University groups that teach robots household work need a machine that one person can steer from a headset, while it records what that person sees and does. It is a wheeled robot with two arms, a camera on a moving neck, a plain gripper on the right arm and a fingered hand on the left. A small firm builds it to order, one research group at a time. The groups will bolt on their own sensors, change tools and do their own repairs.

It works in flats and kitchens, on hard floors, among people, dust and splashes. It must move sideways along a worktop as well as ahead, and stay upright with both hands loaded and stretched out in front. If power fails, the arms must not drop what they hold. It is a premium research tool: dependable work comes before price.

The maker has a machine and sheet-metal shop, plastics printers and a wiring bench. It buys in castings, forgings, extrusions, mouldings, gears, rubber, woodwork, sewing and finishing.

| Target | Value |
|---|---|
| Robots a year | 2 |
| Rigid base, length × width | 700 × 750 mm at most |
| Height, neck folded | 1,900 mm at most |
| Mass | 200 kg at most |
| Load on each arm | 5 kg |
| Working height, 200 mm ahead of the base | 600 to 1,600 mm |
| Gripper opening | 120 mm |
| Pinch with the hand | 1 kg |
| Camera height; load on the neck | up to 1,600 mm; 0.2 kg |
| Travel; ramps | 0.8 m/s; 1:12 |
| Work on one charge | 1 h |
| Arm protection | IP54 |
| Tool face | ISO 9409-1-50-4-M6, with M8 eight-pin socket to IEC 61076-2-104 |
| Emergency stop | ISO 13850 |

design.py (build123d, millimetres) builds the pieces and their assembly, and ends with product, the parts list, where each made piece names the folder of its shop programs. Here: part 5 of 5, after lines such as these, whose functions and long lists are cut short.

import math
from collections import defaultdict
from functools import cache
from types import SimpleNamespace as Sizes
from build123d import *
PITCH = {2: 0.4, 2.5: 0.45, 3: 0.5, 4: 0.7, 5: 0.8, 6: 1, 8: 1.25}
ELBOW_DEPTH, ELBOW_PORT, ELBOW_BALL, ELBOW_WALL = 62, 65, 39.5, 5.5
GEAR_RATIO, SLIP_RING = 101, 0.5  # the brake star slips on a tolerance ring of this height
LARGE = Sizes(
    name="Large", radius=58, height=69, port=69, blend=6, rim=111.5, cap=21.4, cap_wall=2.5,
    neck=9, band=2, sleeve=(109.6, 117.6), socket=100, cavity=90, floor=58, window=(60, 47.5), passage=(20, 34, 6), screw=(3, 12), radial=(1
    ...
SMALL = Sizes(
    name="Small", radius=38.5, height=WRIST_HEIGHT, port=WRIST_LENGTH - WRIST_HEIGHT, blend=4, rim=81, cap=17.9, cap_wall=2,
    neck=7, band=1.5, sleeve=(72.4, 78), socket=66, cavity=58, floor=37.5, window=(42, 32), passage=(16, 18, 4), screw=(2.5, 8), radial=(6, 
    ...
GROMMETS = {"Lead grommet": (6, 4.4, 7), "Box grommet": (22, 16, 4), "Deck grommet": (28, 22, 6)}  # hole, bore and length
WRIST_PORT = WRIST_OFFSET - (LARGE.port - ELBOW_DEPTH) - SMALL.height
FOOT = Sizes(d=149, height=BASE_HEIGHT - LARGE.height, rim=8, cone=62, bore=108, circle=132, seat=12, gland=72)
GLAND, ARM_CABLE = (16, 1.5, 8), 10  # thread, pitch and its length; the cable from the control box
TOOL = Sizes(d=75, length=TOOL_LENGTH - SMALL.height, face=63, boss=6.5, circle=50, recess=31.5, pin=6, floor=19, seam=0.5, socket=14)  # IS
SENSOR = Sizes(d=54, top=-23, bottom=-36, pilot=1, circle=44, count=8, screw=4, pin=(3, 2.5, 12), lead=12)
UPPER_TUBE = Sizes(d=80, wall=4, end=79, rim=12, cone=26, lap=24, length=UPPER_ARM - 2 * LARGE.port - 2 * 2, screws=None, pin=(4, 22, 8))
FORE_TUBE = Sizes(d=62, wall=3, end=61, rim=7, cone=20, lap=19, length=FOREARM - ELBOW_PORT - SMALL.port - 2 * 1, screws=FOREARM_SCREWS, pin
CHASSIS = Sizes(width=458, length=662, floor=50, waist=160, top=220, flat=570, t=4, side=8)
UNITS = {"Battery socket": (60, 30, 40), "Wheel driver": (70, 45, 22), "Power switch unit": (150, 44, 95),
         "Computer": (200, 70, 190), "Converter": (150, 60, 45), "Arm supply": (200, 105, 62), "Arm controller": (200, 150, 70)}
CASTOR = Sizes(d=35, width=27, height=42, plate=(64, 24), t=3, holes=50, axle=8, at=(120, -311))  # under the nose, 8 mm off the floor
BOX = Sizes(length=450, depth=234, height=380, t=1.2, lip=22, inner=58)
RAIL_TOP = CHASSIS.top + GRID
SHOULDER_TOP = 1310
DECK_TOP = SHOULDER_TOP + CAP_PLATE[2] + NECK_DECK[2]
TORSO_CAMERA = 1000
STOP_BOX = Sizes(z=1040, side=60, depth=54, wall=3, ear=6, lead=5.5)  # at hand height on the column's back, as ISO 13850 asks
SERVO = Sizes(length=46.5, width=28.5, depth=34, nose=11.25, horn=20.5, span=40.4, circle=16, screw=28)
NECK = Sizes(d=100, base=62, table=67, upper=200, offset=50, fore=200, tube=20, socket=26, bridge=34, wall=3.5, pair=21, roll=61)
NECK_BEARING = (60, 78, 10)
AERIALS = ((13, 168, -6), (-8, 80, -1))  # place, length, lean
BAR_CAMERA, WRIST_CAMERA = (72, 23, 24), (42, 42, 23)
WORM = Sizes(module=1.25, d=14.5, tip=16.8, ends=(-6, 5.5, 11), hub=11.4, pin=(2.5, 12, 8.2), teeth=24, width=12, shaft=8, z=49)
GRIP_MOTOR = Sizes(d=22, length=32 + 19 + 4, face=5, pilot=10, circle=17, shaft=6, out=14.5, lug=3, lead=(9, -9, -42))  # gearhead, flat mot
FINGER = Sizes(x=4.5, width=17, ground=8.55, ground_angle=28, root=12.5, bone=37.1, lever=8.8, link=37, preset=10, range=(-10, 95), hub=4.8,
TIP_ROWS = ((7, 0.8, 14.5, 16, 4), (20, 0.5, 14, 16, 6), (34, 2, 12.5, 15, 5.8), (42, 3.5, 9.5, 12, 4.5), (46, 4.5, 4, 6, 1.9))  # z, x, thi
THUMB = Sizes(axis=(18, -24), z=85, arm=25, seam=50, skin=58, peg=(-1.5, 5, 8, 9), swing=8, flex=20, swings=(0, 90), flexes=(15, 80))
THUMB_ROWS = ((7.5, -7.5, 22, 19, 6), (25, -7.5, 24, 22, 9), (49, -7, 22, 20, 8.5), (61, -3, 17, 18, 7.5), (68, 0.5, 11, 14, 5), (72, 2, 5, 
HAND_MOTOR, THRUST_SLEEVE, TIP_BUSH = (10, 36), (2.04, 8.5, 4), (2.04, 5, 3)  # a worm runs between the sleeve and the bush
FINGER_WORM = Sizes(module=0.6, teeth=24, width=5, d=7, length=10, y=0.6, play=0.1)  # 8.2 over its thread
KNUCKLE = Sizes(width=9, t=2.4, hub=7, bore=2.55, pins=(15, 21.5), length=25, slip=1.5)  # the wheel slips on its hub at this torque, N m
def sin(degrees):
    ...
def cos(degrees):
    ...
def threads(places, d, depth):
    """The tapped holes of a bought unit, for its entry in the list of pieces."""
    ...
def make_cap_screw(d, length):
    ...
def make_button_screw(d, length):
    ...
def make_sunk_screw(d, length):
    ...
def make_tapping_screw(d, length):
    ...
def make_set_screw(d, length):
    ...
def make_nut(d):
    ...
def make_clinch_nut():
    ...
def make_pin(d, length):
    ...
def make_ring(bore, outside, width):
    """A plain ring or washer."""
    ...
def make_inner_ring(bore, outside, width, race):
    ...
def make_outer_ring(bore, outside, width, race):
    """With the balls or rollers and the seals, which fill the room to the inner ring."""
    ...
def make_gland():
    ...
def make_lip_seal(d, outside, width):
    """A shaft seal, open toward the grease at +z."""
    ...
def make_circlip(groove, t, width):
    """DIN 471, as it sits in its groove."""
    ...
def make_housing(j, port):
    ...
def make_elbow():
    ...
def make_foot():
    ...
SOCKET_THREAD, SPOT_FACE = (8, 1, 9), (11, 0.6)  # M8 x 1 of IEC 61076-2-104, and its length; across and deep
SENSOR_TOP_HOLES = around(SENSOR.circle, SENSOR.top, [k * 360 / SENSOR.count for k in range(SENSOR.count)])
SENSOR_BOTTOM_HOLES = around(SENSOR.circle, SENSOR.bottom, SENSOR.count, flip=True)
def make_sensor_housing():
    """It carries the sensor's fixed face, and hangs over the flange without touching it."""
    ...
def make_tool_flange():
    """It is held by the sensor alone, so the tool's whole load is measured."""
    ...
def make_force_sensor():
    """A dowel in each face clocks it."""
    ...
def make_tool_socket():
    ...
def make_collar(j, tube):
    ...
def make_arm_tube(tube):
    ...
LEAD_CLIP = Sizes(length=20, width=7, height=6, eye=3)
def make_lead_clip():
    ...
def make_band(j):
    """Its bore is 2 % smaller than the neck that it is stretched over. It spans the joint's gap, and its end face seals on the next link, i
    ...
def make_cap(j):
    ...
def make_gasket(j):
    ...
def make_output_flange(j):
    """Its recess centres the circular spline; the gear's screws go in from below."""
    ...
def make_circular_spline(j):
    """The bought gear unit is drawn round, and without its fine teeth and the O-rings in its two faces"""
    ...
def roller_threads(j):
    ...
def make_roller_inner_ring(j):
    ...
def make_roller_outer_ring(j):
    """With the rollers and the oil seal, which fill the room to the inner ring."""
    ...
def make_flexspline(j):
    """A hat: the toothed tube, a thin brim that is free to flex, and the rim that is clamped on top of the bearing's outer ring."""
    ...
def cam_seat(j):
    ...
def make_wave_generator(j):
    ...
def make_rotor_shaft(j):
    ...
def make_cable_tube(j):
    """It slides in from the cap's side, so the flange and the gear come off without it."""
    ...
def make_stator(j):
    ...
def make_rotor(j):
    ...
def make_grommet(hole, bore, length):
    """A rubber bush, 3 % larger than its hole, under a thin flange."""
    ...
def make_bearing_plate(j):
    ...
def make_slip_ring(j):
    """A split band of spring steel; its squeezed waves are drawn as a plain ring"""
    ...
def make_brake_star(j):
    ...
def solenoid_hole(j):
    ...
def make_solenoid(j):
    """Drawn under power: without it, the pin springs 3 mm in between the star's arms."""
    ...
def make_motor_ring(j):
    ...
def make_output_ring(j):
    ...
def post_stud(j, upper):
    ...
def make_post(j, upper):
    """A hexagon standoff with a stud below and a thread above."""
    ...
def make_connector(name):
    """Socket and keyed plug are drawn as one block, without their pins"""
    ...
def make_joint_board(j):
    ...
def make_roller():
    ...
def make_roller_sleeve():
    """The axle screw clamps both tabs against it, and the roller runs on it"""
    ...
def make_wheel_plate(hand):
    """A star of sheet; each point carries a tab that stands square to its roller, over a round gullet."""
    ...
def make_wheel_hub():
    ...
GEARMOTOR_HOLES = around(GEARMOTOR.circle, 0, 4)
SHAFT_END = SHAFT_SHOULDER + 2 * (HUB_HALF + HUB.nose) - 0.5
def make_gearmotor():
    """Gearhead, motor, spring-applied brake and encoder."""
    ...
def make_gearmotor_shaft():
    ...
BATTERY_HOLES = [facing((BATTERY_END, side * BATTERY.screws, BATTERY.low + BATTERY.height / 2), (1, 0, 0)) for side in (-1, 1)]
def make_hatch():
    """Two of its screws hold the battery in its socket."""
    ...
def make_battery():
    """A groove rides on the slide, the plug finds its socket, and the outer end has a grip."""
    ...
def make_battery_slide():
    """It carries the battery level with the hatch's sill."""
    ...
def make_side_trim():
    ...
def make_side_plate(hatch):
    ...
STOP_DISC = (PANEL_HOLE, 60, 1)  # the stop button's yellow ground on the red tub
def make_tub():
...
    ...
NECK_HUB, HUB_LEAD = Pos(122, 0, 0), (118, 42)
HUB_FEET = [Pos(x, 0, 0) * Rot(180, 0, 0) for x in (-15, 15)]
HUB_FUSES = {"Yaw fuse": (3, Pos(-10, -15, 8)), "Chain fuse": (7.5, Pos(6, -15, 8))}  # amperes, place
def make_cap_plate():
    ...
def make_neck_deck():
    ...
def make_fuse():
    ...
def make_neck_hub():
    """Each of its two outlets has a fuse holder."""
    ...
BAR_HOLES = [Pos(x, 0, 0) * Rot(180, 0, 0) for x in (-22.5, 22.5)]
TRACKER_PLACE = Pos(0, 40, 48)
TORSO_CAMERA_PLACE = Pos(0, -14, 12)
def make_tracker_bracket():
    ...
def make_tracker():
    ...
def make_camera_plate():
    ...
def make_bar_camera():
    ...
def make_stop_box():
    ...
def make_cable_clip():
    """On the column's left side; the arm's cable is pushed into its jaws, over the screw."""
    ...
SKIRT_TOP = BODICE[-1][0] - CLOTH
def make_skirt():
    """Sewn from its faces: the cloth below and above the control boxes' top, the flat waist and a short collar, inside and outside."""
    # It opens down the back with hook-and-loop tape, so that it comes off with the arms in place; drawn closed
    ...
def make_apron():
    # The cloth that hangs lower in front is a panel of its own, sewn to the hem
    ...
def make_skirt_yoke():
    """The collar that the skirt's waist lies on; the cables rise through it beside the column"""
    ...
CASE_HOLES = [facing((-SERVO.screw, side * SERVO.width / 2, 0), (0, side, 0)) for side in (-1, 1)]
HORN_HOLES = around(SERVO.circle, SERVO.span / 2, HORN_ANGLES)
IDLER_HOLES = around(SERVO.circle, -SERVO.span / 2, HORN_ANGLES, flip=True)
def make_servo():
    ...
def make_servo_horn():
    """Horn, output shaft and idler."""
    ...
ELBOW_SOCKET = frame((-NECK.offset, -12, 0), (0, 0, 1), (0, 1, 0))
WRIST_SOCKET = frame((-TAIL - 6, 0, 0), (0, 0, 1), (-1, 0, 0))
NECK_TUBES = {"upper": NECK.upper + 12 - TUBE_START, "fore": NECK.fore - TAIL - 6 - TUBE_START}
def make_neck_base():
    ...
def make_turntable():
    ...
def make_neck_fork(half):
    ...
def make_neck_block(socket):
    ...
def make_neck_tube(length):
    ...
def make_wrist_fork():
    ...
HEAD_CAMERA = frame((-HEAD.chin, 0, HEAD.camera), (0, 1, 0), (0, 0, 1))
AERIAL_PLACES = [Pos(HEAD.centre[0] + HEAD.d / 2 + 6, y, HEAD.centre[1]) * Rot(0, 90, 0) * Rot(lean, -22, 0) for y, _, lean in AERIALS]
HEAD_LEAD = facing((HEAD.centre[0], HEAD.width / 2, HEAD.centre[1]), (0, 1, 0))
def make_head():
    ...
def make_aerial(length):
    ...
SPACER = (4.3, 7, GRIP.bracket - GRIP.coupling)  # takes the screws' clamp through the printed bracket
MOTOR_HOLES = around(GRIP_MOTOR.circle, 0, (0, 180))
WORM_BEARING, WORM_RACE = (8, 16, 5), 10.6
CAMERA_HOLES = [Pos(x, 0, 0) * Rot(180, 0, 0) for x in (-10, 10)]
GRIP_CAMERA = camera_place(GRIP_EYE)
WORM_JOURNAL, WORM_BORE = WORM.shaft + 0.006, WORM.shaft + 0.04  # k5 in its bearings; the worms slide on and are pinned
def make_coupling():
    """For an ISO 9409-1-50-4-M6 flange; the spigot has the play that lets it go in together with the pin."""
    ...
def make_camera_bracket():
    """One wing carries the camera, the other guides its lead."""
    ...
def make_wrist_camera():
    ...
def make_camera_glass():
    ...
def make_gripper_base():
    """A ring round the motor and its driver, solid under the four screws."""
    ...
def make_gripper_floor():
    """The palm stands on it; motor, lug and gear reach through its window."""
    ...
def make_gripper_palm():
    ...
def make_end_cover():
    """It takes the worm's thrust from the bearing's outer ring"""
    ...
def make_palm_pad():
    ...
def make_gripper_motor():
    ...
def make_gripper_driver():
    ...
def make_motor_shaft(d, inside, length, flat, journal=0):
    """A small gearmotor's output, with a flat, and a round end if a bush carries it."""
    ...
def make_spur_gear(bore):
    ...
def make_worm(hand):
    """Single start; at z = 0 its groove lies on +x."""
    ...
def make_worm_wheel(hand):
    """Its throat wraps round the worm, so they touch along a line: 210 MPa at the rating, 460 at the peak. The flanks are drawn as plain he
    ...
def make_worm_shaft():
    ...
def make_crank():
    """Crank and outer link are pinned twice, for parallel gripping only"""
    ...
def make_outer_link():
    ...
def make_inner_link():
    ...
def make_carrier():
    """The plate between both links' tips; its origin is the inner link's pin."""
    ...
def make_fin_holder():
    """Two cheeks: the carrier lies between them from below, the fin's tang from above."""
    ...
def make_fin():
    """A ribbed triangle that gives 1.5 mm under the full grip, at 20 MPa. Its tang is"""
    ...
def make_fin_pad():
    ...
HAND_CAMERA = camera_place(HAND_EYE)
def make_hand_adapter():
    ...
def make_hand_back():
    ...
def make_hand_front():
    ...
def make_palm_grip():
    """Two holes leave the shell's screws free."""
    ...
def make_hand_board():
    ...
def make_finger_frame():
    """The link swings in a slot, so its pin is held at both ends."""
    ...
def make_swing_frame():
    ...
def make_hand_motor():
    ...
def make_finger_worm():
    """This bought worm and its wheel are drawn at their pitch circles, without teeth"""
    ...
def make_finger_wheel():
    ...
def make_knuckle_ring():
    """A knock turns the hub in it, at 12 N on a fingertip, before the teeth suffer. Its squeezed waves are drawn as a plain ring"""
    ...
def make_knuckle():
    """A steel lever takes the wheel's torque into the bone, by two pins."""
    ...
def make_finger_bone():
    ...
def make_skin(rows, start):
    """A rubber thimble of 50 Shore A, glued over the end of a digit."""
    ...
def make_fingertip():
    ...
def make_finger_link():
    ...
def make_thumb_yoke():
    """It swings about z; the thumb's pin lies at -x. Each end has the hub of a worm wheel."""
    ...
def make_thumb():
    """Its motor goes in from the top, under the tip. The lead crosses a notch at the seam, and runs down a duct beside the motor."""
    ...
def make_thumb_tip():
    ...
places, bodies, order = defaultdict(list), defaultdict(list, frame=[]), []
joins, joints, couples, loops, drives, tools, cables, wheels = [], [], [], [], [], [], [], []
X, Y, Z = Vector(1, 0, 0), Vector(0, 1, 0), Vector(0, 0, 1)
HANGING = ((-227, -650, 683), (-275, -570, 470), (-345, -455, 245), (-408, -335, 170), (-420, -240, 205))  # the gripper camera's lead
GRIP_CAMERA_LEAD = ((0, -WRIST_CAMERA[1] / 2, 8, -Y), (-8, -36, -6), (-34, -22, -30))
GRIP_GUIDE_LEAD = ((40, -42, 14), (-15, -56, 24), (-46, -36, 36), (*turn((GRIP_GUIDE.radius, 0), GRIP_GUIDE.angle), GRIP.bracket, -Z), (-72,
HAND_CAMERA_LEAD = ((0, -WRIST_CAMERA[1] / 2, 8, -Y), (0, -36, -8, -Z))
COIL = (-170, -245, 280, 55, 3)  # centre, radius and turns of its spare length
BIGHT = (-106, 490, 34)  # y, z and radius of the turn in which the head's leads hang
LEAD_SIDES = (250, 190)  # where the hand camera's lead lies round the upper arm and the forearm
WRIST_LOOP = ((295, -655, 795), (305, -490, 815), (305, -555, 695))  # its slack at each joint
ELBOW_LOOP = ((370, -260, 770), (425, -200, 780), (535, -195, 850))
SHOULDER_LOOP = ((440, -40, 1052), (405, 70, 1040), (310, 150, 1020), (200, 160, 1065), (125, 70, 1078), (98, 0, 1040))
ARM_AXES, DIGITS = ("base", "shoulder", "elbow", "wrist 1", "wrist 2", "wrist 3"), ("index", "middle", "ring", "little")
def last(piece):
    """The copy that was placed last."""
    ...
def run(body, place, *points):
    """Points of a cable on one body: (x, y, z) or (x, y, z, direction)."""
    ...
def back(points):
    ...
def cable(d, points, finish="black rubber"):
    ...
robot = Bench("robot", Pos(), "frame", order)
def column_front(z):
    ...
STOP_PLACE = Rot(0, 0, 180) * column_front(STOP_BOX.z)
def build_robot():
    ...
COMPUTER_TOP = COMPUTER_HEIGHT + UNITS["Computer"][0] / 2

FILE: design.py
def wire_column(head, right, left):
    """Leads that rise through the yoke beside the column, and those of the two wrist cameras."""
    def rising(x, y, k):
        """From the computer's socket k, between the column and the arm's cable."""
        side = math.copysign(1, x)
        return run("frame", Pos(), (side * 22, 62 + 14 * k, COMPUTER_TOP, Z), (side * 54, 56 + 8 * k, 690 + 8 * k), (side * 55, 8, 770 + 14 * k), (x, y, SKIRT_TOP - 40, Z), (x, y, SKIRT_TOP + 18, Z))

    hub, (x, y) = NECK_HUB.position.X, HUB_LEAD
    power = run("frame", Pos(), (70, -215, CHASSIS.top + UNITS["Converter"][2], Z), (42, -188, 620), (58, -100, 800), (58, -32, SKIRT_TOP - 40, Z), (58, -32, SKIRT_TOP + 18, Z))
    for k, (d, start) in enumerate(((6, power), (3, rising(66, -20, 0)))):
        cable(d, start + run("frame", Pos(), (66 + 8 * k, -10, 1100), (x - 18 + 7 * k, y - 6, 1240), (x - 2.2 + 5.4 * k, y, SHOULDER_TOP, Z), (x - 2.2 + 5.4 * k, y, DECK_TOP + 10, Z),
                             (hub + 6 + 7 * k, 23, DECK_TOP + 32), (hub + 11 + 6 * k, 0, DECK_TOP + 8, -Z)))
    lens = (BAR_CAMERA[0] / 2, 0, BAR_CAMERA[2] / 2)
    cable(3, rising(-56, -36, 0) + run("frame", column_front(TORSO_CAMERA) * TORSO_CAMERA_PLACE, (-66, 26, 0), (-53, 6, 16), (-lens[0], *lens[1:], X)))
    receiver = column_front(SHOULDER_TOP - 22) * TRACKER_PLACE
    cable(3, rising(-56, -24, 1) + run("frame", Pos(), (-56, -40, 1040), (-41, -60, 1090), (-38, -66, 1200, Z)) + run("frame", receiver, (-39, -40, -8), (-44, -12, 12), (-29, 0, 14, X)))
    cable(4, run("frame", STOP_PLACE, (10, 0, 25, X), (STOP_BOX.side / 2, 0, 25, X), (51, 2, 0, -Z)) + run("frame", Pos(), (-52, -36, 1056), (-35, -58, 1094), (-31, -58, 1200, Z))
          + run("frame", receiver, (-38, -36, -18), (-46, -10, -2), (-29, 2, 7, X)), "black rubber")

    def neck_lead(k):
        """The slack for the neck's reach hangs under the skirt, between the control boxes, and pulls out through the yoke"""
        dx, socket, roof, (y, z, radius) = (0, -2.5, -4.2)[k], 90 + 14 * k, RAIL_TOP + BOX.height + 12 + 5 * k, BIGHT
        radius += 5 * k
        bight = run("frame", Pos(), (-22, socket, COMPUTER_TOP, Z), (-48, socket - 8, roof), (-72, 50, roof, -Y), (-72, -60, roof, -Y), (-46, y - 8, roof), (-38, y - radius, 600, -Z),
                    (-38, y - radius, z, -Z), (-31, y, z - radius, Y), (-24, y + radius, z, Z), (-24, y + radius, 680, Z))
        return bight + run("frame", Pos(dx, 0, 0), (-60, -58, 830), (-68, -30, SKIRT_TOP - 40, Z), (-68, -30, SKIRT_TOP + 18, Z),
                           (-70, -44, 1035), (-66, -98, 1090), (-56, -104, 1200), (-56, -104, 1320), (-56, -104, 1385))

    cable(3, neck_lead(0) + run("head", head * HEAD_CAMERA, (54, 4, 12), (*lens, -X)))
    for k, aerial in enumerate(AERIAL_PLACES):
        x, y, z = HEAD_LEAD.position + Z * (2 * k - 1)
        inside = run("head", head, (x - 40, y + 17, z + 8), (x - 10, y + 12, z, X), (x, y + 2, z, -Y), (x, y - 6, z, -Y)) + run("head", head * aerial, (0, 0, -15, Z), (0, 0, -7, Z))
        cable(1.5, neck_lead(k + 1) + inside)

    # the gripper camera's lead hangs free; what the arm's reach needs of it lies coiled on the deck, behind the apron
    face, tool, _ = right
    x, y, z, radius, turns = COIL
    coil = [(x + k, y + radius * sin(-90 * k), z - radius * cos(90 * k), Vector(0.01, -cos(90 * k), sin(90 * k))) for k in range(4 * turns + 1)]
    cable(3.5, run(tool, face * GRIP_CAMERA, *GRIP_CAMERA_LEAD) + run(tool, face, *GRIP_GUIDE_LEAD)
          + run("frame", Pos(), *HANGING, (-355, -205, 232, X), (x - 45, -196, 230), *coil[:-1], (x + 40, y, z - radius + 4), (-70, y - 10, 290), (-51.5, -150, 440), (-51.5, -50, 575), (-51.5, 60, 585, Y), (-UNITS["Computer"][1] / 2, 90, 585, X)))

    # the hand camera's lead is clipped along the back of the left arm, with a loop at each joint
    face, tool, ((upper, shoulder), (fore, elbow)) = left
    points = run(tool, face * HAND_CAMERA, *HAND_CAMERA_LEAD) + run(fore, Pos(), *WRIST_LOOP)
    for body, place, tube, level, angle, spots, loop in ((fore, elbow, FORE_TUBE, -ELBOW_DEPTH, LEAD_SIDES[1], (300, 130), ELBOW_LOOP), (upper, shoulder, UPPER_TUBE, LARGE.height, LEAD_SIDES[0], (300, 160), SHOULDER_LOOP)):
        bench = robot.at(place * Pos(0, 0, level) * Rot(angle, 0, 0) * Pos(0, 0, tube.d / 2), body)
        bench.fit("Lead clip", *(Pos(x, 0, 0) for x in spots), side=Z, travel=10, join=(last("Forearm tube" if tube is FORE_TUBE else "Upper arm tube"), "glue"))
        points += run(body, bench.place, *((x + end, 0, LEAD_CLIP.eye, -X) for x in spots for end in (10, -10))) + run(upper, Pos(), *loop)
    cable(3.5, points + back(rising(58, 4, 2)))


def copies(piece, name):
    return [place * piece for place in places[name]]


if __name__ == "__main__":
    build_robot()
    assembly = Compound(children=[
        *copies(make_tub(), "Tub"),  # Tub
        *copies(make_clinch_nut(), "Clinch nut M5"),  # Clinch nut M5
        *copies(make_castor_fork(), "Castor fork"),  # Castor fork
        *copies(make_castor_wheel(), "Castor wheel"),  # Castor wheel
        *copies(make_ballast(), "Ballast plate"),  # Ballast plate
        *copies(make_battery(), "Battery"),  # Battery
        *copies(make_battery_slide(), "Battery slide"),  # Battery slide
        *copies(make_unit("Battery socket"), "Battery socket"),  # Battery socket
        *copies(make_unit("Wheel driver"), "Wheel driver"),  # Wheel driver
        *copies(make_unit("Power switch unit"), "Power switch unit"),  # Power switch unit
        *copies(make_stop_button(), "Stop button"),  # Stop button
        *copies(make_ring(*STOP_DISC), "Stop disc"),  # Stop disc
        *copies(make_key_switch(), "Key switch"),  # Key switch
        *copies(make_charging_socket(), "Charging socket"),  # Charging socket
        *copies(make_panel_nut(), "Panel nut"),  # Panel nut
        *copies(make_deck(), "Deck"),  # Deck
        *copies(make_grommet(*GROMMETS["Deck grommet"]), "Deck grommet"),  # Deck grommet
        *copies(make_rail(), "Rail"),  # Rail
        *copies(make_slot_nut(), "Slot nut"),  # Slot nut
        *copies(make_unit("Computer"), "Computer"),  # Computer
        *copies(make_unit("Converter"), "Converter"),  # Converter
        *copies(make_side_plate(True), "Left side plate"),  # Left side plate
        *copies(make_gearmotor(), "Wheel gearmotor"),  # Wheel gearmotor
        *copies(make_gearmotor_shaft(), "Wheel gearmotor shaft"),  # Wheel gearmotor shaft
        *copies(make_side_plate(False), "Right side plate"),  # Right side plate
        *copies(make_hatch(), "Hatch"),  # Hatch
        *copies(make_side_trim(), "Side trim"),  # Side trim
        *copies(make_wheel_hub(), "Wheel hub"),  # Wheel hub
        *copies(make_wheel_plate(1), "Right-hand wheel plate"),  # Right-hand wheel plate
        *copies(make_roller_sleeve(), "Roller sleeve"),  # Roller sleeve
        *copies(make_roller(), "Roller"),  # Roller
        *copies(make_ring(8.4, 30, 2), "Hub washer"),  # Hub washer
        *copies(make_wheel_plate(-1), "Left-hand wheel plate"),  # Left-hand wheel plate
        *copies(make_keel(), "Keel"),  # Keel
        *copies(make_keel_clamp(), "Keel clamp"),  # Keel clamp
        *copies(make_column(), "Column"),  # Column
        *copies(make_brace(), "Brace"),  # Brace
        *copies(make_box(), "Control box"),  # Control box
        *copies(make_grommet(*GROMMETS["Box grommet"]), "Box grommet"),  # Box grommet
        *copies(make_unit("Arm supply"), "Arm supply"),  # Arm supply
        *copies(make_unit("Arm controller"), "Arm controller"),  # Arm controller
        *copies(make_handle(), "Handle"),  # Handle
        *copies(make_box_door(), "Control box door"),  # Control box door
        *copies(make_skirt_yoke(), "Skirt yoke"),  # Skirt yoke
        *copies(make_skirt(), "Skirt"),  # Skirt
        *copies(make_apron(), "Apron"),  # Apron
        *copies(make_camera_plate(), "Camera plate"),  # Camera plate
        *copies(make_bar_camera(), "Bar camera"),  # Bar camera
        *copies(make_tracker_bracket(), "Tracker bracket"),  # Tracker bracket
        *copies(make_tracker(), "Tracker"),  # Tracker
        *copies(make_stop_box(), "Stop box"),  # Stop box
        *copies(make_cable_clip(), "Cable clip"),  # Cable clip
        *copies(make_lead_clip(), "Lead clip"),  # Lead clip
        *copies(make_shoulder_bracket(-1), "Shoulder bracket A"),  # Shoulder bracket A
        *copies(make_shoulder_bracket(1), "Shoulder bracket B"),  # Shoulder bracket B
        *copies(make_arm_plate(), "Arm plate"),  # Arm plate
        *copies(make_foot(), "Arm foot"),  # Arm foot
        *copies(make_gland(), "Cable gland"),  # Cable gland
        *copies(make_housing(LARGE, LARGE.port), "Large housing"),  # Large housing
        *copies(make_outer_ring(*LARGE.bearing, LARGE.inner_ring), "Large rotor bearing outer ring"),  # Large rotor bearing outer ring
        *copies(make_inner_ring(*LARGE.bearing, LARGE.inner_ring), "Large rotor bearing inner ring"),  # Large rotor bearing inner ring
        *copies(make_stator(LARGE), "Large stator"),  # Large stator
        *copies(make_rotor_shaft(LARGE), "Large rotor shaft"),  # Large rotor shaft
        *copies(make_rotor(LARGE), "Large rotor"),  # Large rotor
        *copies(make_bearing_plate(LARGE), "Large bearing plate"),  # Large bearing plate
        *copies(make_grommet(*GROMMETS["Lead grommet"]), "Lead grommet"),  # Lead grommet
        *copies(make_solenoid(LARGE), "Large brake solenoid"),  # Large brake solenoid
        *copies(make_post(LARGE, False), "Large lower standoff"),  # Large lower standoff
        *copies(make_slip_ring(LARGE), "Large tolerance ring"),  # Large tolerance ring
        *copies(make_brake_star(LARGE), "Large brake star"),  # Large brake star
        *copies(make_motor_ring(LARGE), "Large motor encoder ring"),  # Large motor encoder ring
        *copies(make_lip_seal(*LARGE.seal), "Large shaft seal"),  # Large shaft seal
        *copies(make_circlip(*LARGE.clip), "Large circlip"),  # Large circlip
        *copies(make_flexspline(LARGE), "Large flexspline"),  # Large flexspline
        *copies(make_wave_generator(LARGE), "Large wave generator"),  # Large wave generator
        *copies(make_output_flange(LARGE), "Large output flange"),  # Large output flange
        *copies(make_cable_tube(LARGE), "Large cable tube"),  # Large cable tube
        *copies(make_lip_seal(*LARGE.nose_seal), "Large nose seal"),  # Large nose seal
        *copies(make_roller_outer_ring(LARGE), "Large crossed roller outer ring"),  # Large crossed roller outer ring
        *copies(make_roller_inner_ring(LARGE), "Large crossed roller inner ring"),  # Large crossed roller inner ring
        *copies(make_circular_spline(LARGE), "Large circular spline"),  # Large circular spline
        *copies(make_output_ring(LARGE), "Large output encoder ring"),  # Large output encoder ring
        *copies(make_joint_board(LARGE), "Large joint board"),  # Large joint board
        *copies(make_connector("Power connector"), "Power connector"),  # Power connector
        *copies(make_connector("Pair connector"), "Pair connector"),  # Pair connector
        *copies(make_connector("Large motor connector"), "Large motor connector"),  # Large motor connector
        *copies(make_connector("Brake connector"), "Brake connector"),  # Brake connector
        *copies(make_post(LARGE, True), "Large upper standoff"),  # Large upper standoff
        *copies(make_gasket(LARGE), "Large cap gasket"),  # Large cap gasket
        *copies(make_cap(LARGE), "Large cap"),  # Large cap
        *copies(make_band(LARGE), "Large sealing band"),  # Large sealing band
        *copies(make_arm_tube(UPPER_TUBE), "Upper arm tube"),  # Upper arm tube
        *copies(make_collar(LARGE, UPPER_TUBE), "Upper arm collar"),  # Upper arm collar
        *copies(make_elbow(), "Elbow"),  # Elbow
        *copies(make_arm_tube(FORE_TUBE), "Forearm tube"),  # Forearm tube
        *copies(make_collar(SMALL, FORE_TUBE), "Forearm collar"),  # Forearm collar
        *copies(make_band(SMALL), "Small sealing band"),  # Small sealing band
        *copies(make_housing(SMALL, SMALL.port), "Small housing"),  # Small housing
        *copies(make_outer_ring(*SMALL.bearing, SMALL.inner_ring), "Small rotor bearing outer ring"),  # Small rotor bearing outer ring
        *copies(make_inner_ring(*SMALL.bearing, SMALL.inner_ring), "Small rotor bearing inner ring"),  # Small rotor bearing inner ring
        *copies(make_stator(SMALL), "Small stator"),  # Small stator
        *copies(make_rotor_shaft(SMALL), "Small rotor shaft"),  # Small rotor shaft
        *copies(make_rotor(SMALL), "Small rotor"),  # Small rotor
        *copies(make_bearing_plate(SMALL), "Small bearing plate"),  # Small bearing plate
        *copies(make_solenoid(SMALL), "Small brake solenoid"),  # Small brake solenoid
        *copies(make_post(SMALL, False), "Small lower standoff"),  # Small lower standoff
        *copies(make_slip_ring(SMALL), "Small tolerance ring"),  # Small tolerance ring
        *copies(make_brake_star(SMALL), "Small brake star"),  # Small brake star
        *copies(make_motor_ring(SMALL), "Small motor encoder ring"),  # Small motor encoder ring
        *copies(make_lip_seal(*SMALL.seal), "Small shaft seal"),  # Small shaft seal
        *copies(make_circlip(*SMALL.clip), "Small circlip"),  # Small circlip
        *copies(make_flexspline(SMALL), "Small flexspline"),  # Small flexspline
        *copies(make_wave_generator(SMALL), "Small wave generator"),  # Small wave generator
        *copies(make_output_flange(SMALL), "Small output flange"),  # Small output flange
        *copies(make_cable_tube(SMALL), "Small cable tube"),  # Small cable tube
        *copies(make_lip_seal(*SMALL.nose_seal), "Small nose seal"),  # Small nose seal
        *copies(make_roller_outer_ring(SMALL), "Small crossed roller outer ring"),  # Small crossed roller outer ring
        *copies(make_roller_inner_ring(SMALL), "Small crossed roller inner ring"),  # Small crossed roller inner ring
        *copies(make_circular_spline(SMALL), "Small circular spline"),  # Small circular spline
        *copies(make_output_ring(SMALL), "Small output encoder ring"),  # Small output encoder ring
        *copies(make_joint_board(SMALL), "Small joint board"),  # Small joint board
        *copies(make_connector("Bus connector"), "Bus connector"),  # Bus connector
        *copies(make_connector("Small motor connector"), "Small motor connector"),  # Small motor connector
        *copies(make_post(SMALL, True), "Small upper standoff"),  # Small upper standoff
        *copies(make_gasket(SMALL), "Small cap gasket"),  # Small cap gasket
        *copies(make_cap(SMALL), "Small cap"),  # Small cap
        *copies(make_housing(SMALL, WRIST_PORT), "Long small housing"),  # Long small housing
        *copies(make_sensor_housing(), "Sensor housing"),  # Sensor housing
        *copies(make_tool_flange(), "Tool flange"),  # Tool flange
        *copies(make_force_sensor(), "Force sensor"),  # Force sensor
        *copies(make_tool_socket(), "Tool socket"),  # Tool socket
        *copies(make_cap_plate(), "Cap plate"),  # Cap plate
        *copies(make_neck_base(), "Neck base"),  # Neck base
        *copies(make_servo(), "Servo"),  # Servo
        *copies(make_servo_horn(), "Servo horn"),  # Servo horn
        *copies(make_outer_ring(*NECK_BEARING, 67), "Turntable bearing outer ring"),  # Turntable bearing outer ring
        *copies(make_inner_ring(*NECK_BEARING, 67), "Turntable bearing inner ring"),  # Turntable bearing inner ring
        *copies(make_neck_deck(), "Neck deck"),  # Neck deck
        *copies(make_neck_hub(), "Neck hub"),  # Neck hub
        *copies(make_fuse(), "Yaw fuse"),  # Yaw fuse
        *copies(make_fuse(), "Chain fuse"),  # Chain fuse
        *copies(make_turntable(), "Turntable"),  # Turntable
        *copies(make_neck_fork(NECK.pair + SERVO.span / 2), "Shoulder fork"),  # Shoulder fork
        *copies(make_neck_tube(NECK_TUBES["upper"]), "Upper neck tube"),  # Upper neck tube
        *copies(make_neck_block(ELBOW_SOCKET), "Elbow block"),  # Elbow block
        *copies(make_neck_fork(SERVO.span / 2), "Elbow fork"),  # Elbow fork
        *copies(make_neck_tube(NECK_TUBES["fore"]), "Fore neck tube"),  # Fore neck tube
        *copies(make_neck_block(WRIST_SOCKET), "Wrist block"),  # Wrist block
        *copies(make_wrist_fork(), "Wrist fork"),  # Wrist fork
        *copies(make_servo(), "Roll servo"),  # Roll servo
        *copies(make_servo_horn(), "Roll servo horn"),  # Roll servo horn
        *copies(make_head(), "Head"),  # Head
        *copies(make_aerial(AERIALS[0][1]), "Long aerial"),  # Long aerial
        *copies(make_aerial(AERIALS[1][1]), "Short aerial"),  # Short aerial
        *copies(make_coupling(), "Gripper coupling"),  # Gripper coupling
        *copies(make_camera_bracket(), "Camera bracket"),  # Camera bracket
        *copies(make_ring(*SPACER), "Bracket spacer"),  # Bracket spacer
        *copies(make_wrist_camera(), "Wrist camera"),  # Wrist camera
        *copies(make_camera_glass(), "Wrist camera glass"),  # Wrist camera glass
        *copies(make_gripper_palm(), "Gripper palm"),  # Gripper palm
        *copies(make_spur_gear(WORM_BORE), "Worm shaft gear"),  # Worm shaft gear
        *copies(make_worm_shaft(), "Worm shaft"),  # Worm shaft
        *copies(make_worm(1), "Right-hand worm"),  # Right-hand worm
        *copies(make_outer_ring(*WORM_BEARING, WORM_RACE), "Worm bearing outer ring"),  # Worm bearing outer ring
        *copies(make_inner_ring(*WORM_BEARING, WORM_RACE), "Worm bearing inner ring"),  # Worm bearing inner ring
        *copies(make_end_cover(), "End cover"),  # End cover
        *copies(make_worm(-1), "Left-hand worm"),  # Left-hand worm
        *copies(make_gripper_floor(), "Gripper floor"),  # Gripper floor
        *copies(make_gripper_motor(), "Gripper gearmotor"),  # Gripper gearmotor

        *copies(make_motor_shaft(GRIP_MOTOR.shaft, 8, GRIP_MOTOR.out, 10), "Gripper gearmotor shaft"),  # Gripper gearmotor shaft
        *copies(make_spur_gear(GRIP_MOTOR.shaft + 0.03), "Motor gear"),  # Motor gear
        *copies(make_crank(), "Crank"),  # Crank
        *copies(make_worm_wheel(1), "Right-hand worm wheel"),  # Right-hand worm wheel
        *copies(make_outer_link(), "Outer link"),  # Outer link
        *copies(make_inner_link(), "Inner link"),  # Inner link
        *copies(make_carrier(), "Tip carrier"),  # Tip carrier
        *copies(make_fin_holder(), "Fin holder"),  # Fin holder
        *copies(make_fin(), "Fin"),  # Fin
        *copies(make_fin_pad(), "Fin pad"),  # Fin pad
        *copies(make_worm_wheel(-1), "Left-hand worm wheel"),  # Left-hand worm wheel
        *copies(make_palm_pad(), "Palm pad"),  # Palm pad
        *copies(make_gripper_base(), "Gripper base"),  # Gripper base
        *copies(make_gripper_driver(), "Gripper driver"),  # Gripper driver
        *copies(make_hand_adapter(), "Hand adapter"),  # Hand adapter
        *copies(make_hand_back(), "Hand back"),  # Hand back
        *copies(make_hand_board(), "Hand board"),  # Hand board
        *copies(make_finger_frame(), "Finger frame"),  # Finger frame
        *copies(make_hand_motor(), "Finger gearmotor"),  # Finger gearmotor
        *copies(make_motor_shaft(2, 6, 17, 8, 4), "Finger gearmotor shaft"),  # Finger gearmotor shaft
        *copies(make_ring(*THRUST_SLEEVE), "Thrust sleeve"),  # Thrust sleeve
        *copies(make_ring(*TIP_BUSH), "Worm bush"),  # Worm bush
        *copies(make_finger_worm(), "Finger worm"),  # Finger worm
        *copies(make_finger_bone(), "Finger bone"),  # Finger bone
        *copies(make_knuckle(), "Knuckle"),  # Knuckle
        *copies(make_knuckle_ring(), "Knuckle tolerance ring"),  # Knuckle tolerance ring
        *copies(make_finger_wheel(), "Finger worm wheel"),  # Finger worm wheel
        *copies(make_fingertip(), "Fingertip"),  # Fingertip
        *copies(make_skin(TIP_ROWS, FINGER.skin), "Finger skin"),  # Finger skin
        *copies(make_finger_link(), "Finger link"),  # Finger link
        *copies(make_hand_front(), "Hand front"),  # Hand front
        *copies(make_palm_grip(), "Palm grip"),  # Palm grip
        *copies(make_swing_frame(), "Swing frame"),  # Swing frame
        *copies(make_thumb_yoke(), "Thumb yoke"),  # Thumb yoke
        *copies(make_thumb(), "Thumb"),  # Thumb
        *copies(make_thumb_tip(), "Thumb tip"),  # Thumb tip
        *copies(make_skin(THUMB_ROWS, THUMB.skin), "Thumb skin"),  # Thumb skin
        *copies(make_button_screw(3, 10), "Button screw M3x10"),  # Button screw M3x10
        *copies(make_button_screw(4, 10), "Button screw M4x10"),  # Button screw M4x10
        *copies(make_button_screw(4, 12), "Button screw M4x12"),  # Button screw M4x12
        *copies(make_button_screw(5, 10), "Button screw M5x10"),  # Button screw M5x10
        *copies(make_button_screw(5, 12), "Button screw M5x12"),  # Button screw M5x12
        *copies(make_button_screw(5, 16), "Button screw M5x16"),  # Button screw M5x16
        *copies(make_button_screw(8, 12), "Button screw M8x12"),  # Button screw M8x12
        *copies(make_button_screw(8, 14), "Button screw M8x14"),  # Button screw M8x14
        *copies(make_button_screw(8, 16), "Button screw M8x16"),  # Button screw M8x16
        *copies(make_cap_screw(2, 6), "Cap screw M2x6"),  # Cap screw M2x6
        *copies(make_cap_screw(2.5, 8), "Cap screw M2.5x8"),  # Cap screw M2.5x8
        *copies(make_cap_screw(3, 8), "Cap screw M3x8"),  # Cap screw M3x8
        *copies(make_cap_screw(3, 10), "Cap screw M3x10"),  # Cap screw M3x10
        *copies(make_cap_screw(3, 20), "Cap screw M3x20"),  # Cap screw M3x20
        *copies(make_cap_screw(3, 25), "Cap screw M3x25"),  # Cap screw M3x25
        *copies(make_cap_screw(3, 30), "Cap screw M3x30"),  # Cap screw M3x30
        *copies(make_cap_screw(4, 10), "Cap screw M4x10"),  # Cap screw M4x10
        *copies(make_cap_screw(4, 12), "Cap screw M4x12"),  # Cap screw M4x12
        *copies(make_cap_screw(4, 25), "Cap screw M4x25"),  # Cap screw M4x25
        *copies(make_cap_screw(4, 30), "Cap screw M4x30"),  # Cap screw M4x30
        *copies(make_cap_screw(4, 35), "Cap screw M4x35"),  # Cap screw M4x35
        *copies(make_cap_screw(5, 80), "Cap screw M5x80"),  # Cap screw M5x80
        *copies(make_cap_screw(6, 12), "Cap screw M6x12"),  # Cap screw M6x12
        *copies(make_cap_screw(6, 16), "Cap screw M6x16"),  # Cap screw M6x16
        *copies(make_cap_screw(8, 25), "Cap screw M8x25"),  # Cap screw M8x25
        *copies(make_cap_screw(8, 30), "Cap screw M8x30"),  # Cap screw M8x30
        *copies(make_cap_screw(8, 110), "Cap screw M8x110"),  # Cap screw M8x110
        *copies(make_sunk_screw(2, 8), "Countersunk screw M2x8"),  # Countersunk screw M2x8
        *copies(make_sunk_screw(2, 10), "Countersunk screw M2x10"),  # Countersunk screw M2x10
        *copies(make_sunk_screw(2.5, 8), "Countersunk screw M2.5x8"),  # Countersunk screw M2.5x8
        *copies(make_sunk_screw(3, 12), "Countersunk screw M3x12"),  # Countersunk screw M3x12
        *copies(make_sunk_screw(8, 20), "Countersunk screw M8x20"),  # Countersunk screw M8x20
        *copies(make_pin(2.5, 12), "Dowel pin 2.5x12"),  # Dowel pin 2.5x12
        *copies(make_pin(3, 10), "Dowel pin 3x10"),  # Dowel pin 3x10
        *copies(make_pin(3, 26), "Dowel pin 3x26"),  # Dowel pin 3x26
        *copies(make_pin(4, 20), "Dowel pin 4x20"),  # Dowel pin 4x20
        *copies(make_pin(4, 22), "Dowel pin 4x22"),  # Dowel pin 4x22
        *copies(make_pin(4, 26), "Dowel pin 4x26"),  # Dowel pin 4x26
        *copies(make_pin(4, 30), "Dowel pin 4x30"),  # Dowel pin 4x30
        *copies(make_pin(4, 40), "Dowel pin 4x40"),  # Dowel pin 4x40
        *copies(make_pin(6, 12), "Dowel pin 6x12"),  # Dowel pin 6x12
        *copies(make_pin(8, 16), "Dowel pin 8x16"),  # Dowel pin 8x16
        *copies(make_pin(2, 6), "Knurled pin 2x6"),  # Knurled pin 2x6
        *copies(make_pin(2, 10), "Knurled pin 2x10"),  # Knurled pin 2x10
        *copies(make_pin(2.5, 10), "Knurled pin 2.5x10"),  # Knurled pin 2.5x10
        *copies(make_pin(2.5, 16), "Knurled pin 2.5x16"),  # Knurled pin 2.5x16
        *copies(make_pin(3, 26), "Knurled pin 3x26"),  # Knurled pin 3x26
        *copies(make_pin(6, 12), "Knurled pin 6x12"),  # Knurled pin 6x12
        *copies(make_nut(3), "Lock nut M3"),  # Lock nut M3
        *copies(make_nut(5), "Lock nut M5"),  # Lock nut M5
        *copies(make_nut(8), "Lock nut M8"),  # Lock nut M8
        *copies(make_set_screw(3, 6), "Set screw M3x6"),  # Set screw M3x6
        *copies(make_set_screw(4, 4), "Set screw M4x4"),  # Set screw M4x4
        *copies(make_tapping_screw(2.2, 6.5), "Tapping screw 2.2x6.5"),  # Tapping screw 2.2x6.5
        *copies(make_tapping_screw(2.2, 9.5), "Tapping screw 2.2x9.5"),  # Tapping screw 2.2x9.5
        *copies(make_tapping_screw(2.9, 9.5), "Tapping screw 2.9x9.5"),  # Tapping screw 2.9x9.5
        *copies(make_tapping_screw(2.9, 13), "Tapping screw 2.9x13"),  # Tapping screw 2.9x13
        *copies(make_tapping_screw(2.9, 25), "Tapping screw 2.9x25"),  # Tapping screw 2.9x25
    ])

    ALU, SHEET, CAST, NYLON, STEEL, ALLOY = "aluminium 6061-T6", "aluminium 5052-H32", "aluminium A356", "PA12", "structural steel S355", "alloy steel 42CrMo4"
    GREY, BLUE, NAVY, BLACK, DYED = "#8f8b80 paint", "#aed0e0 plastic", "#2b4a5c anodised aluminium", "#1a1a1c anodised aluminium", "black plastic"
    made = {
        "Tub": ("mild steel S235", "#b3201c paint"), "Deck": (SHEET, "#b3201c paint"), **{name: (ALU, "#e6e2d8 paint") for name in ("Left side plate", "Right side plate", "Hatch")},
        "Side trim": (SHEET, "#f4f2ec paint"), "Battery slide": (SHEET, "aluminium"), "Ballast plate": ("mild steel S235", "black paint"),
        "Wheel hub": (ALU, "aluminium"), "Right-hand wheel plate": (STEEL, "#86827a paint"), "Left-hand wheel plate": (STEEL, "#86827a paint"),
        "Rail": ("aluminium 6063-T6", NAVY), "Keel": ("aluminium 6063-T6", NAVY), "Column": ("aluminium 6063-T6", NAVY), "Brace": (ALU, "#2b4a5c paint"), "Keel clamp": (STEEL, "#2b4a5c paint"),
        "Control box": ("steel DC01", "#9a9a9c paint"), "Control box door": ("steel DC01", "#9a9a9c paint"),
        "Skirt yoke": (NYLON, DYED), "Skirt": ("fabric", "#dcd2be fabric"), "Apron": ("fabric", "#dcd2be fabric"), "Camera plate": (NYLON, DYED), "Tracker bracket": (NYLON, DYED),
        "Stop box": (NYLON, "#e8c020 plastic"), "Cable clip": (NYLON, DYED),
        "Shoulder bracket A": (SHEET, "#3a5c70 paint"), "Shoulder bracket B": (SHEET, "#3a5c70 paint"), "Arm plate": (ALU, NAVY),
        "Arm foot": (ALU, "aluminium"), "Large housing": (CAST, GREY), "Small housing": (CAST, GREY), "Long small housing": (CAST, GREY), "Elbow": (CAST, GREY),
        "Upper arm tube": (ALU, "aluminium"), "Upper arm collar": (ALU, "aluminium"), "Forearm tube": (ALU, "aluminium"), "Forearm collar": (ALU, "aluminium"), "Tool flange": (ALU, "aluminium"), "Sensor housing": (ALU, "aluminium"),
        "Cap plate": (ALU, BLACK), "Neck deck": ("plywood", "plywood"), "Upper neck tube": ("aluminium 6063-T6", BLACK), "Fore neck tube": ("aluminium 6063-T6", BLACK),
        **{name: (NYLON, DYED) for name in ("Neck base", "Turntable", "Shoulder fork", "Elbow block", "Elbow fork", "Wrist block", "Wrist fork")}, "Head": (NYLON, "#3c3c3e plastic"),
        **{name: (ALU, BLACK) for name in ("Gripper coupling", "Gripper base", "Gripper floor", "Gripper palm", "Crank", "Outer link", "Inner link", "Tip carrier")},
        "Camera bracket": ("resin", "#d8d0b4 plastic"), "Palm pad": (NYLON, "#b8b8b0 plastic"), "Fin holder": ("resin", "#d8d4bc plastic"), "Fin": (NYLON, DYED), "Fin pad": ("rubber NBR", "#55554f rubber"),
        **{name: (ALLOY, "steel") for name in ("Worm shaft", "Worm shaft gear", "Motor gear")}, "End cover": (ALLOY, "blackened steel"),
        **{name: (NYLON, "#1e1e20 plastic") for name in ("Hand adapter", "Hand back", "Hand front", "Finger frame", "Finger bone", "Fingertip", "Swing frame", "Thumb", "Thumb tip")},
        "Knuckle": (ALLOY, "steel"), "Thumb yoke": (ALLOY, "blackened steel"), **{name: ("rubber NBR", "black rubber") for name in ("Finger skin", "Thumb skin", "Palm grip")},
        "Thrust sleeve": ("phosphor bronze", "bronze"), "Finger link": ("spring steel", "blackened steel"), "Hand board": ("FR4", "green plastic"),
    }

    def unit(name, grams, finish=DYED, holes=(), material="steel"):
        return {"bought": name, "grams": grams, "finish": finish, "material": material, **({"threads": holes} if holes else {})}

    def stud(d, pitch, length):
        return [{"male": True, "d": d, "pitch": pitch, "from": [0, 0, 0], "to": [0, 0, -length]}]

    def rings(name, bought, **more):
        return {f"{name} {ring} ring": {"bought": bought, **more} for ring in ("outer", "inner")}

    def servo(name, bought):
        return {name: unit(bought, 74, holes=threads(CASE_HOLES, 2.5, 6), material="aluminium"), name + " horn": unit(bought, 8, BLACK, threads(HORN_HOLES + IDLER_HOLES, 2, 3), "aluminium")}

    def electronics(name, bought, grams, finish="#3a3a3c paint"):
        return {name: unit(bought, grams, finish, material="aluminium")}

    WHEEL_MOTOR = "brushless motor 36 V 470 W with 15:1 planetary gearhead, spring-applied brake 0.4 N m 24 V 6 W and encoder"
    MECANUM_ROLLER = "mecanum roller 27 x 62, polyurethane 90 Shore A, with bushes and steel sleeve"
    ANTI_TIP = f"fixed castor, polyamide wheel {CASTOR.d} x {CASTOR.width}, {CASTOR.height} high, 100 kg"
    GRIP_GEARMOTOR = "flat brushless motor 22 x 19 mm 24 V 30 W, 70 mN m for 2 s, with 44:1 high-torque planetary gearhead 22 x 32 mm for 3 N m, and encoder"
    FINGER_GEARMOTOR = "brushless motor 10 mm 7.4 V 8 W with 64:1 planetary gearhead, driver and encoder"
    WORM_SET = f"worm reducer set, module {FINGER_WORM.module}, {FINGER_WORM.teeth}:1, hardened worm and throated wheel of aluminium bronze"
    bought = {
        "Battery": unit("slide-in lithium battery 36 V 20 Ah 720 Wh, 100 A peak, with protection board and thermistor", 5200, "#3a3a3c paint", threads(BATTERY_HOLES, 4, 10), "aluminium"),
        "Battery socket": unit("blind-mate battery socket, 100 A", 90, material="PA6"),
        **electronics("Wheel driver", "brushless motor driver 36 V, 15 A, 30 A peak, with brake output and CAN", 130),
        **electronics("Power switch unit", "power distribution unit 36 V 100 A with fuses, contactor and two-channel safety relay with off-delay", 800),
        **electronics("Computer", "compact computer 9 to 48 V 120 W with Wi-Fi, Ethernet switch, CAN and USB 3", 2400),
        **electronics("Converter", "DC converter 36 V to 12 V 15 A, fused", 500, "aluminium"),
        **electronics("Arm supply", "DC converter 36 V to 48 V 600 W with brake chopper", 1900, "aluminium"),
        **electronics("Arm controller", "six-axis motion controller 48 V 40 W with two-channel safety inputs", 2200, "aluminium"),
        "Stop button": unit("emergency stop button 22 mm, two break contacts", 60, "red plastic", stud(22, 1, 14), "PA6"),
        "Stop disc": unit("self-adhesive yellow disc 60 x 1 for a 22 mm emergency stop button", 2.6, "yellow plastic", material="ABS"),
        "Key switch": unit("key switch 22 mm, 48 V 3 A", 55, DYED, stud(22, 1, 14), "PA6"), "Charging socket": unit("panel socket 22 mm, three poles, 48 V 10 A", 30, DYED, stud(22, 1, 14), "PA6"),
        "Panel nut": unit("ring nut M22 x 1", 3, holes=[{**stud(22, 1, -6)[0], "male": False}], material="PA6"),
        "Wheel gearmotor": unit(WHEEL_MOTOR, 3900, "black paint", threads(GEARMOTOR_HOLES, 6, 12)),
        "Wheel gearmotor shaft": unit(WHEEL_MOTOR, 420, "steel", threads([Pos(0, 0, SHAFT_END)], 8, 18)),
        "Roller": unit(MECANUM_ROLLER, 33, material="TPU"), "Roller sleeve": unit(MECANUM_ROLLER, 14, "steel"),
        "Castor fork": unit(ANTI_TIP, 95, "zinc steel"), "Castor wheel": unit(ANTI_TIP, 28, material="PA6"),
        "Lead clip": unit("self-adhesive cable clip for 3.5 mm", 0.6, "#c8c8c8 plastic", material="PA6"),
        "Hub washer": unit("mudguard washer 8.4 x 30 x 2", 10, "zinc steel"),
        "Slot nut": unit("slot nut M8 for 45 mm profile", 14, "zinc steel", threads([Pos(0, 0, -3)], 8, 7.3)),
        "Handle": unit("bridge handle, 120 mm between M5 threads", 60, holes=threads(HANDLE_HOLES, 5, 12), material="PA6"),
        "Bar camera": unit("stereo depth camera, USB 3, 5 V 3 W", 70, "#2c2c2e paint", threads(BAR_HOLES, 3, 6), "aluminium"),
        "Wrist camera": unit("short-range stereo depth camera 42 x 42 x 23, USB 3, 5 V 2 W", 56, "aluminium", threads(CAMERA_HOLES, 3, 6), "aluminium"),
        "Wrist camera glass": unit("short-range stereo depth camera 42 x 42 x 23, USB 3, 5 V 2 W", 4, material="glass"),
        "Tracker": unit("wireless stop receiver with two break contacts, and headset link, USB 5 V 1 W", 50, "#4a4a4c plastic", threads(BAR_HOLES, 3, 6), "ABS"),
        "Neck hub": unit("servo power hub 12 V 15 A with two fused outlets and USB serial adapter", 30, holes=threads(HUB_FEET, 3, 6), material="ABS"),
        **{name: unit(f"miniature blade fuse 32 V {amperes} A", 0.6, "#6a4a3a plastic", material="PA6") for name, (amperes, _) in HUB_FUSES.items()},
        "Long aerial": unit("Wi-Fi aerial 170 mm", 18, material="TPE"), "Short aerial": unit("Wi-Fi aerial 80 mm", 10, material="TPE"),
        **{name: unit(f"rubber grommet for a {hole} mm hole", round(0.004 * hole**2, 1), "black rubber", material="rubber EPDM") for name, (hole, _, _) in GROMMETS.items()},
        "Cable gland": unit("cable gland M16 x 1.5 for 5 to 10 mm", 7, holes=stud(*GLAND), material="PA6"),
        "Force sensor": unit("six-axis force-torque sensor 54 x 13, 300 N and 30 N m, with tool interface, 48 V in, 24 V 2 A out", 95, "aluminium", threads(SENSOR_TOP_HOLES + SENSOR_BOTTOM_HOLES, SENSOR.screw, 7.5), "aluminium"),
        "Tool socket": unit("panel socket M8 x 1, eight pins, 24 V 2 A", 4, "steel", stud(*SOCKET_THREAD)),
        "Power connector": unit("XT30PW board connector with its plug, two poles, 15 A", 3, "yellow plastic", material="PA6"),
        "Bus connector": unit("Micro-Fit 3.0 side-entry board connector with its latching plug, four poles, 8.5 A", 2.5, material="PA6"),
        "Large motor connector": unit("MR30PW board connector with its plug, three poles, 15 A", 4, "yellow plastic", material="PA6"),
        **{name: unit(f"JST {kind} side-entry board connector with its plug, {poles} poles, {amperes} A", 0.3 * poles, "white plastic", material="PA6")
           for name, kind, poles, amperes in (("Pair connector", "GH", 2, 1), ("Small motor connector", "XH", 3, 3), ("Brake connector", "PH", 2, 2))},
        **servo("Servo", "smart servo 12 V, 353:1, 4.1 N m stall, 12-bit absolute encoder"), **servo("Roll servo", "smart servo 12 V, 258:1, 1.5 N m stall, 12-bit absolute encoder"),
        **rings("Turntable bearing", "ball bearing 6812, 60 x 78 x 10", grams=52, finish="steel", material="steel"), **rings("Worm bearing", "BEARING 688"),
        "Gripper gearmotor": unit(GRIP_GEARMOTOR, 100, "steel", threads(MOTOR_HOLES, 2.5, 6)), "Gripper gearmotor shaft": unit(GRIP_GEARMOTOR, 5, "steel"),
        "Gripper driver": unit("potted miniature servo driver 24 V, 2 A, 6 A peak, with encoder input and RS-485", 8, material="aluminium"),
        **{f"{hand}-hand worm": unit(f"worm, module {WORM.module}, one start, {hand.lower()}-hand, case-hardened, flanks ground", 12, "steel") for hand in ("Right", "Left")},
        **{f"{hand}-hand worm wheel": unit(f"throated worm wheel, module {WORM.module}, {WORM.teeth} teeth, {hand.lower()}-hand, CuSn12Ni, bored to order", 72, "bronze", material="bronze") for hand in ("Right", "Left")},
        "Bracket spacer": unit("steel spacer 4.3 x 7 x 4", 0.8, "zinc steel"), "Worm bush": unit("sintered bronze bush 2 x 5 x 3", 0.3, "bronze", material="bronze"),
        **{f"Knurled pin {d}x{length}": unit(f"knurled pin {d} x {length} for plastics", round(0.006 * d**2 * length, 2), "steel", material="stainless steel 304") for d, length in ((2, 6), (2, 10), (2.5, 10), (2.5, 16), (3, 26), (6, 12))},
        "Finger gearmotor": unit(FINGER_GEARMOTOR, 15, "steel"), "Finger gearmotor shaft": unit(FINGER_GEARMOTOR, 0.4, "steel"),
        "Finger worm": unit(WORM_SET, 2.8, "steel"), "Finger worm wheel": unit(WORM_SET, 4.3, "bronze", material="bronze"),
        "Knuckle tolerance ring": {**unit(f"tolerance ring {KNUCKLE.hub} x {FINGER_WORM.width}, slips at {KNUCKLE.slip} N m", 0.2, "steel", material="spring steel"), "flexible": True},
    }
    for j, gear, motor, ball, weights in ((LARGE, 25, "85 mm 48 V 470 W, 1.5 N m at 10 A, 4 N m peak", 6805, (200, 150, 170, 480, 310, 340, 80, 14)),
                                          (SMALL, 14, "50 mm 48 V 180 W, 0.5 N m at 3.5 A", 6802, (42, 45, 38, 180, 115, 100, 22, 5))):
        size, (spline, hat, cam, outer, inner, stator, rotor, coil) = j.name, weights
        reducer, motor = f"strain wave gear unit, hat type, size {gear}, {GEAR_RATIO}:1, with sealed crossed roller bearing", f"frameless brushless motor {motor}"
        made.update({f"{size} {name}": kind for name, kind in {
            "cap": (NYLON, BLUE), "cap gasket": ("foam", "black rubber"), "sealing band": ("rubber EPDM", "black rubber"), "output flange": ("aluminium 7075-T6", "aluminium"),
            "rotor shaft": (ALLOY, "steel"), "cable tube": (ALU, "aluminium"), "bearing plate": (ALU, "aluminium"),
            "brake star": ("stainless steel 304", "steel"), "joint board": ("FR4", "green plastic")}.items()})
        bought.update({
            f"{size} circular spline": unit(reducer, spline, "steel"), f"{size} flexspline": unit(reducer, hat, "steel"), f"{size} wave generator": unit(reducer, cam, "steel"),
            f"{size} stator": unit(motor, stator, "copper"), f"{size} rotor": unit(motor, rotor, "steel"),
            **rings(f"{size} rotor bearing", f"BEARING {ball}"),
            f"{size} crossed roller outer ring": unit(reducer, outer, "steel"), f"{size} crossed roller inner ring": unit(reducer, inner, "steel", threads(*roller_threads(j))),
            **{f"{size} {name} seal": unit(f"shaft seal G {' x '.join(map(str, seal))}, NBR", round(seal[0] / 15, 1), "black rubber", material="rubber NBR") for name, seal in (("shaft", j.seal), ("nose", j.nose_seal))},
            f"{size} circlip": {**unit(f"circlip DIN 471 {cam_seat(j)} x {j.clip[1]}", round(coil / 8, 1), "blackened steel", material="spring steel"), "flexible": True},
            f"{size} tolerance ring": {**unit(f"tolerance ring {cam_seat(j)} x {j.star[1]}, slips at {1.5 * j.torque[1] / GEAR_RATIO:.1f} N m", round(coil / 20, 1), "steel", material="spring steel"), "flexible": True},
            f"{size} brake solenoid": unit("spring-applied brake solenoid 48 V 3 W, 3 mm stroke", coil, "zinc steel", threads(solenoid_hole(j), 2, 4.5)),
            f"{size} motor encoder ring": unit(f"magnetic encoder ring {j.ring_sizes[0]} mm", 2 * coil, "#4a3a30 plastic"),
            f"{size} output encoder ring": unit(f"absolute magnetic encoder ring {j.ring_sizes[1]} mm", coil, "#4a3a30 plastic"),
            **{f"{size} {('lower', 'upper')[upper]} standoff": unit(f"hexagon standoff M{j.post[0]} x {j.post[1 + upper]}, male-female", round(0.02 * j.post[0] ** 2 * j.post[1 + upper], 1), "brass", stud(j.post[0], PITCH[j.post[0]], post_stud(j, upper))
                                                                    + threads([Pos(0, 0, j.post[1 + upper])], j.post[0], 6), "brass") for upper in (0, 1)},
        })
    # Every machine screw that has no lock nut is set with medium threadlocker, which the joins don't list
    STANDARDS = {"Cap screw": "ISO4762", "Button screw": "ISO7380", "Countersunk screw": "ISO10642", "Tapping screw": "TAPPING", "Set screw": "ISO4026", "Dowel pin": "ISO2338", "Lock nut": "ISO10511", "Clinch nut": "CLINCH"}
    standard = {name: {"bought": name.replace(kind, norm)} for name in places for kind, norm in STANDARDS.items() if name.startswith(kind)}

    def arms(pose):
        return {f"{side} {name}": angle for side, angles in zip(("right", "left"), pose) for name, angle in zip(ARM_AXES, angles)}

    def grasp(fingers, thumb):
        return {**{f"{name} finger": fingers for name in DIGITS}, "thumb swing": thumb, "thumb": 0.4 * thumb}

    REACH = ((10, -8, -38, -10, -12, -30), (-35, -36, 26, 15, -15, 40))
    HAND_OVER = ((34, 12, -4, 0, -32, 70), (-4, -2, -6, 30, 4, -45))
    product = {
        "name": "Bimanual mobile teleoperation robot",
        "yearly": 2,
        "pieces": {**{name: {"folder": name.lower().replace(" ", "_").replace("-", "_"), "material": material, "finish": finish} for name, (material, finish) in made.items()}, **bought, **standard},
        "bodies": dict(bodies),
        "joins": joins,
        "joints": joints,
        "couples": couples,
        "loops": loops,
        "drives": drives,
        "tools": tools,
        # With both arms stretched ahead and 5 kg in gripper and hand, the centre of mass (178 kg) lies 128 mm behind the front axle and 540 mm high: the rear wheels lift at
        # 224 N m or 2.3 m/s2 (about 4 as it stands). After 7 degrees it stands on the castors, with 136 mm left, and overturning takes 51 J (over 100 as it stands).
        # The drivers ramp at 0.8 m/s2 at most, to 1 m/s indoors and to 0.5 m/s with a load at arm's length. The brakes give 252 N, which is 1.42 m/s2, and 178 N at 45 degrees,
        # where two wheels coast on their rollers; a ramp of 1:12 pulls with 146 N. Ramps are driven with the arms drawn in.
        # No castors stand at the rear: a safety plane in both arm controllers keeps tool and load within 400 mm behind the column's axis, and so the centre of mass 120 mm ahead of the rear axle
        "rolls": {"along": [0, -1, 0], "wheels": wheels},
        # Rails: the battery gives 36 V, 100 A peak through its socket (9 mm, 16 mm2) to the power switch unit, which fuses each outlet. The key switch (4 mm) wakes it,
        #   and the charging socket brings 42 V, 8 A (5 mm red). Behind its contactor lie the wheel drivers, the arm supplies and the neck's converter; the computer stays on.
        #   Stop circuit, two channels (4 mm): the buttons on the column and on the tub and the wireless receiver's contacts lie in series on the safety relay. It tells the arm
        #   controllers (4 mm yellow) and the wheel drivers to halt, and opens the contactor 1.5 s later; the springs then close the brakes of all wheels and arm joints.
        #   36 V, 15 A and 30 A peak to each wheel driver (9 mm: 2 x 4 mm2 and CAN), on to its motor (8 mm: 3 x 2.5 mm2); 24 V to its brake, and its encoder (5 mm grey).
        #   CAN from the computer joins them at the switch unit (4 mm blue). The drivers share 36 A: driving within the limits above takes 12 A, and a peak is one wheel's at a sill.
        #   36 V, 20 A to each arm supply (8 mm red: 2 x 2.5 mm2), which gives 48 V, 12.5 A to its arm controller (6 mm red); Ethernet from the computer (5 mm blue).
        #   48 V and RS-485 run from each controller to the arm's foot (10 mm), and on through the hollow joints, from board to board, as loose FEP cores that twist freely: red and
        #   black of 2.5 mm2 (2.7 mm each) up to the elbow and of 0.75 mm2 (1.7 mm) beyond, and a twisted pair of 0.14 mm2 (1.8 mm, blue). They go through first and get their plugs
        #   afterwards. All sockets lie flat on top of the boards. Each board drives its motor (three cores; large 1 mm2, 14 A peak, 2.1 N m, which is 160 N m at 75 % through
        #   the gear; small 0.35 mm2, 3 A), holds its brake open (1.2 mm, red and black), and reads both encoder rings with sensors on its underside.
        #   The force sensor ends the bus. Its tool interface gives 24 V, 2 A and RS-485 at the tool socket: 1.3 A for the gripper's driver, which feeds its motor and reads the
        #   encoder (2.5 mm), and whose peak at standstill takes little from the rail; or 2 A for the hand board, whose two converters give 7.4 V: 5 A to the four fingers and 3 A
        #   to the thumb's two motors. With all six at work the swing is held to 3 W, 43 W in all. Their red and black cores are drawn and their signal pairs left out
        #   36 V, 6 A to the converter (5 mm red), which gives 12 V, 15 A to the neck hub (6 mm: 2 x 1.5 mm2). The hub fuses each branch: 3 A for the yaw servo (2.3 A at stall),
        #   and 7.5 A for the five others (5.3 A at their rating), which share 2 x 1 mm2 to the shoulder (3.5 mm) and 0.5 mm2 beyond (3 and 2.5 mm): 4 W a metre at the most.
        #   36 V, 4 A to the computer (4.5 mm red). With the wheels' 36 A, the arms' 40 A and the neck's 6 A that is 86 A.
        #   USB, 5 V 0.9 A, from the computer to the neck hub, the stop receiver and the head, torso, gripper and hand cameras, each on a lead of its own outside the arms;
        #   the aerials' coaxial leads (1.5 mm) go to the computer.
        "tolerances": {"together": [["Crank", "Outer link"]]},  # a finger's cranks and its link are reamed as one stack, and stay a set
        "cables": cables,
        "order": order,
        "show": [
            {"move": {"roll": 400, "neck shoulder": 85, "neck elbow": -60, "neck pitch": 5}, "seconds": 1.2},
            {"move": {**arms(REACH), "neck yaw": -30, "neck pitch": 20, "neck roll": 12, "jaw": 3}, "seconds": 1.5},
            {"move": {"jaw": -36, **grasp(48, 35)}, "seconds": 0.7},
            {"move": {**arms(HAND_OVER), "neck yaw": 10, "neck shoulder": 105, "neck elbow": -75, "neck pitch": 15, "neck roll": -10}, "seconds": 1.7},
            {"move": {"jaw": 0, **grasp(0, 0), "neck yaw": 0, "neck roll": 0, "roll": 200}, "seconds": 0.9},
        ],
        "spec": {"grams": 145000, "volts": 36, "mates": [["Tool flange-1", f"PCD {TOOL.circle}"], ["Arm foot-1", f"PCD {FOOT.circle}"]]},
    }
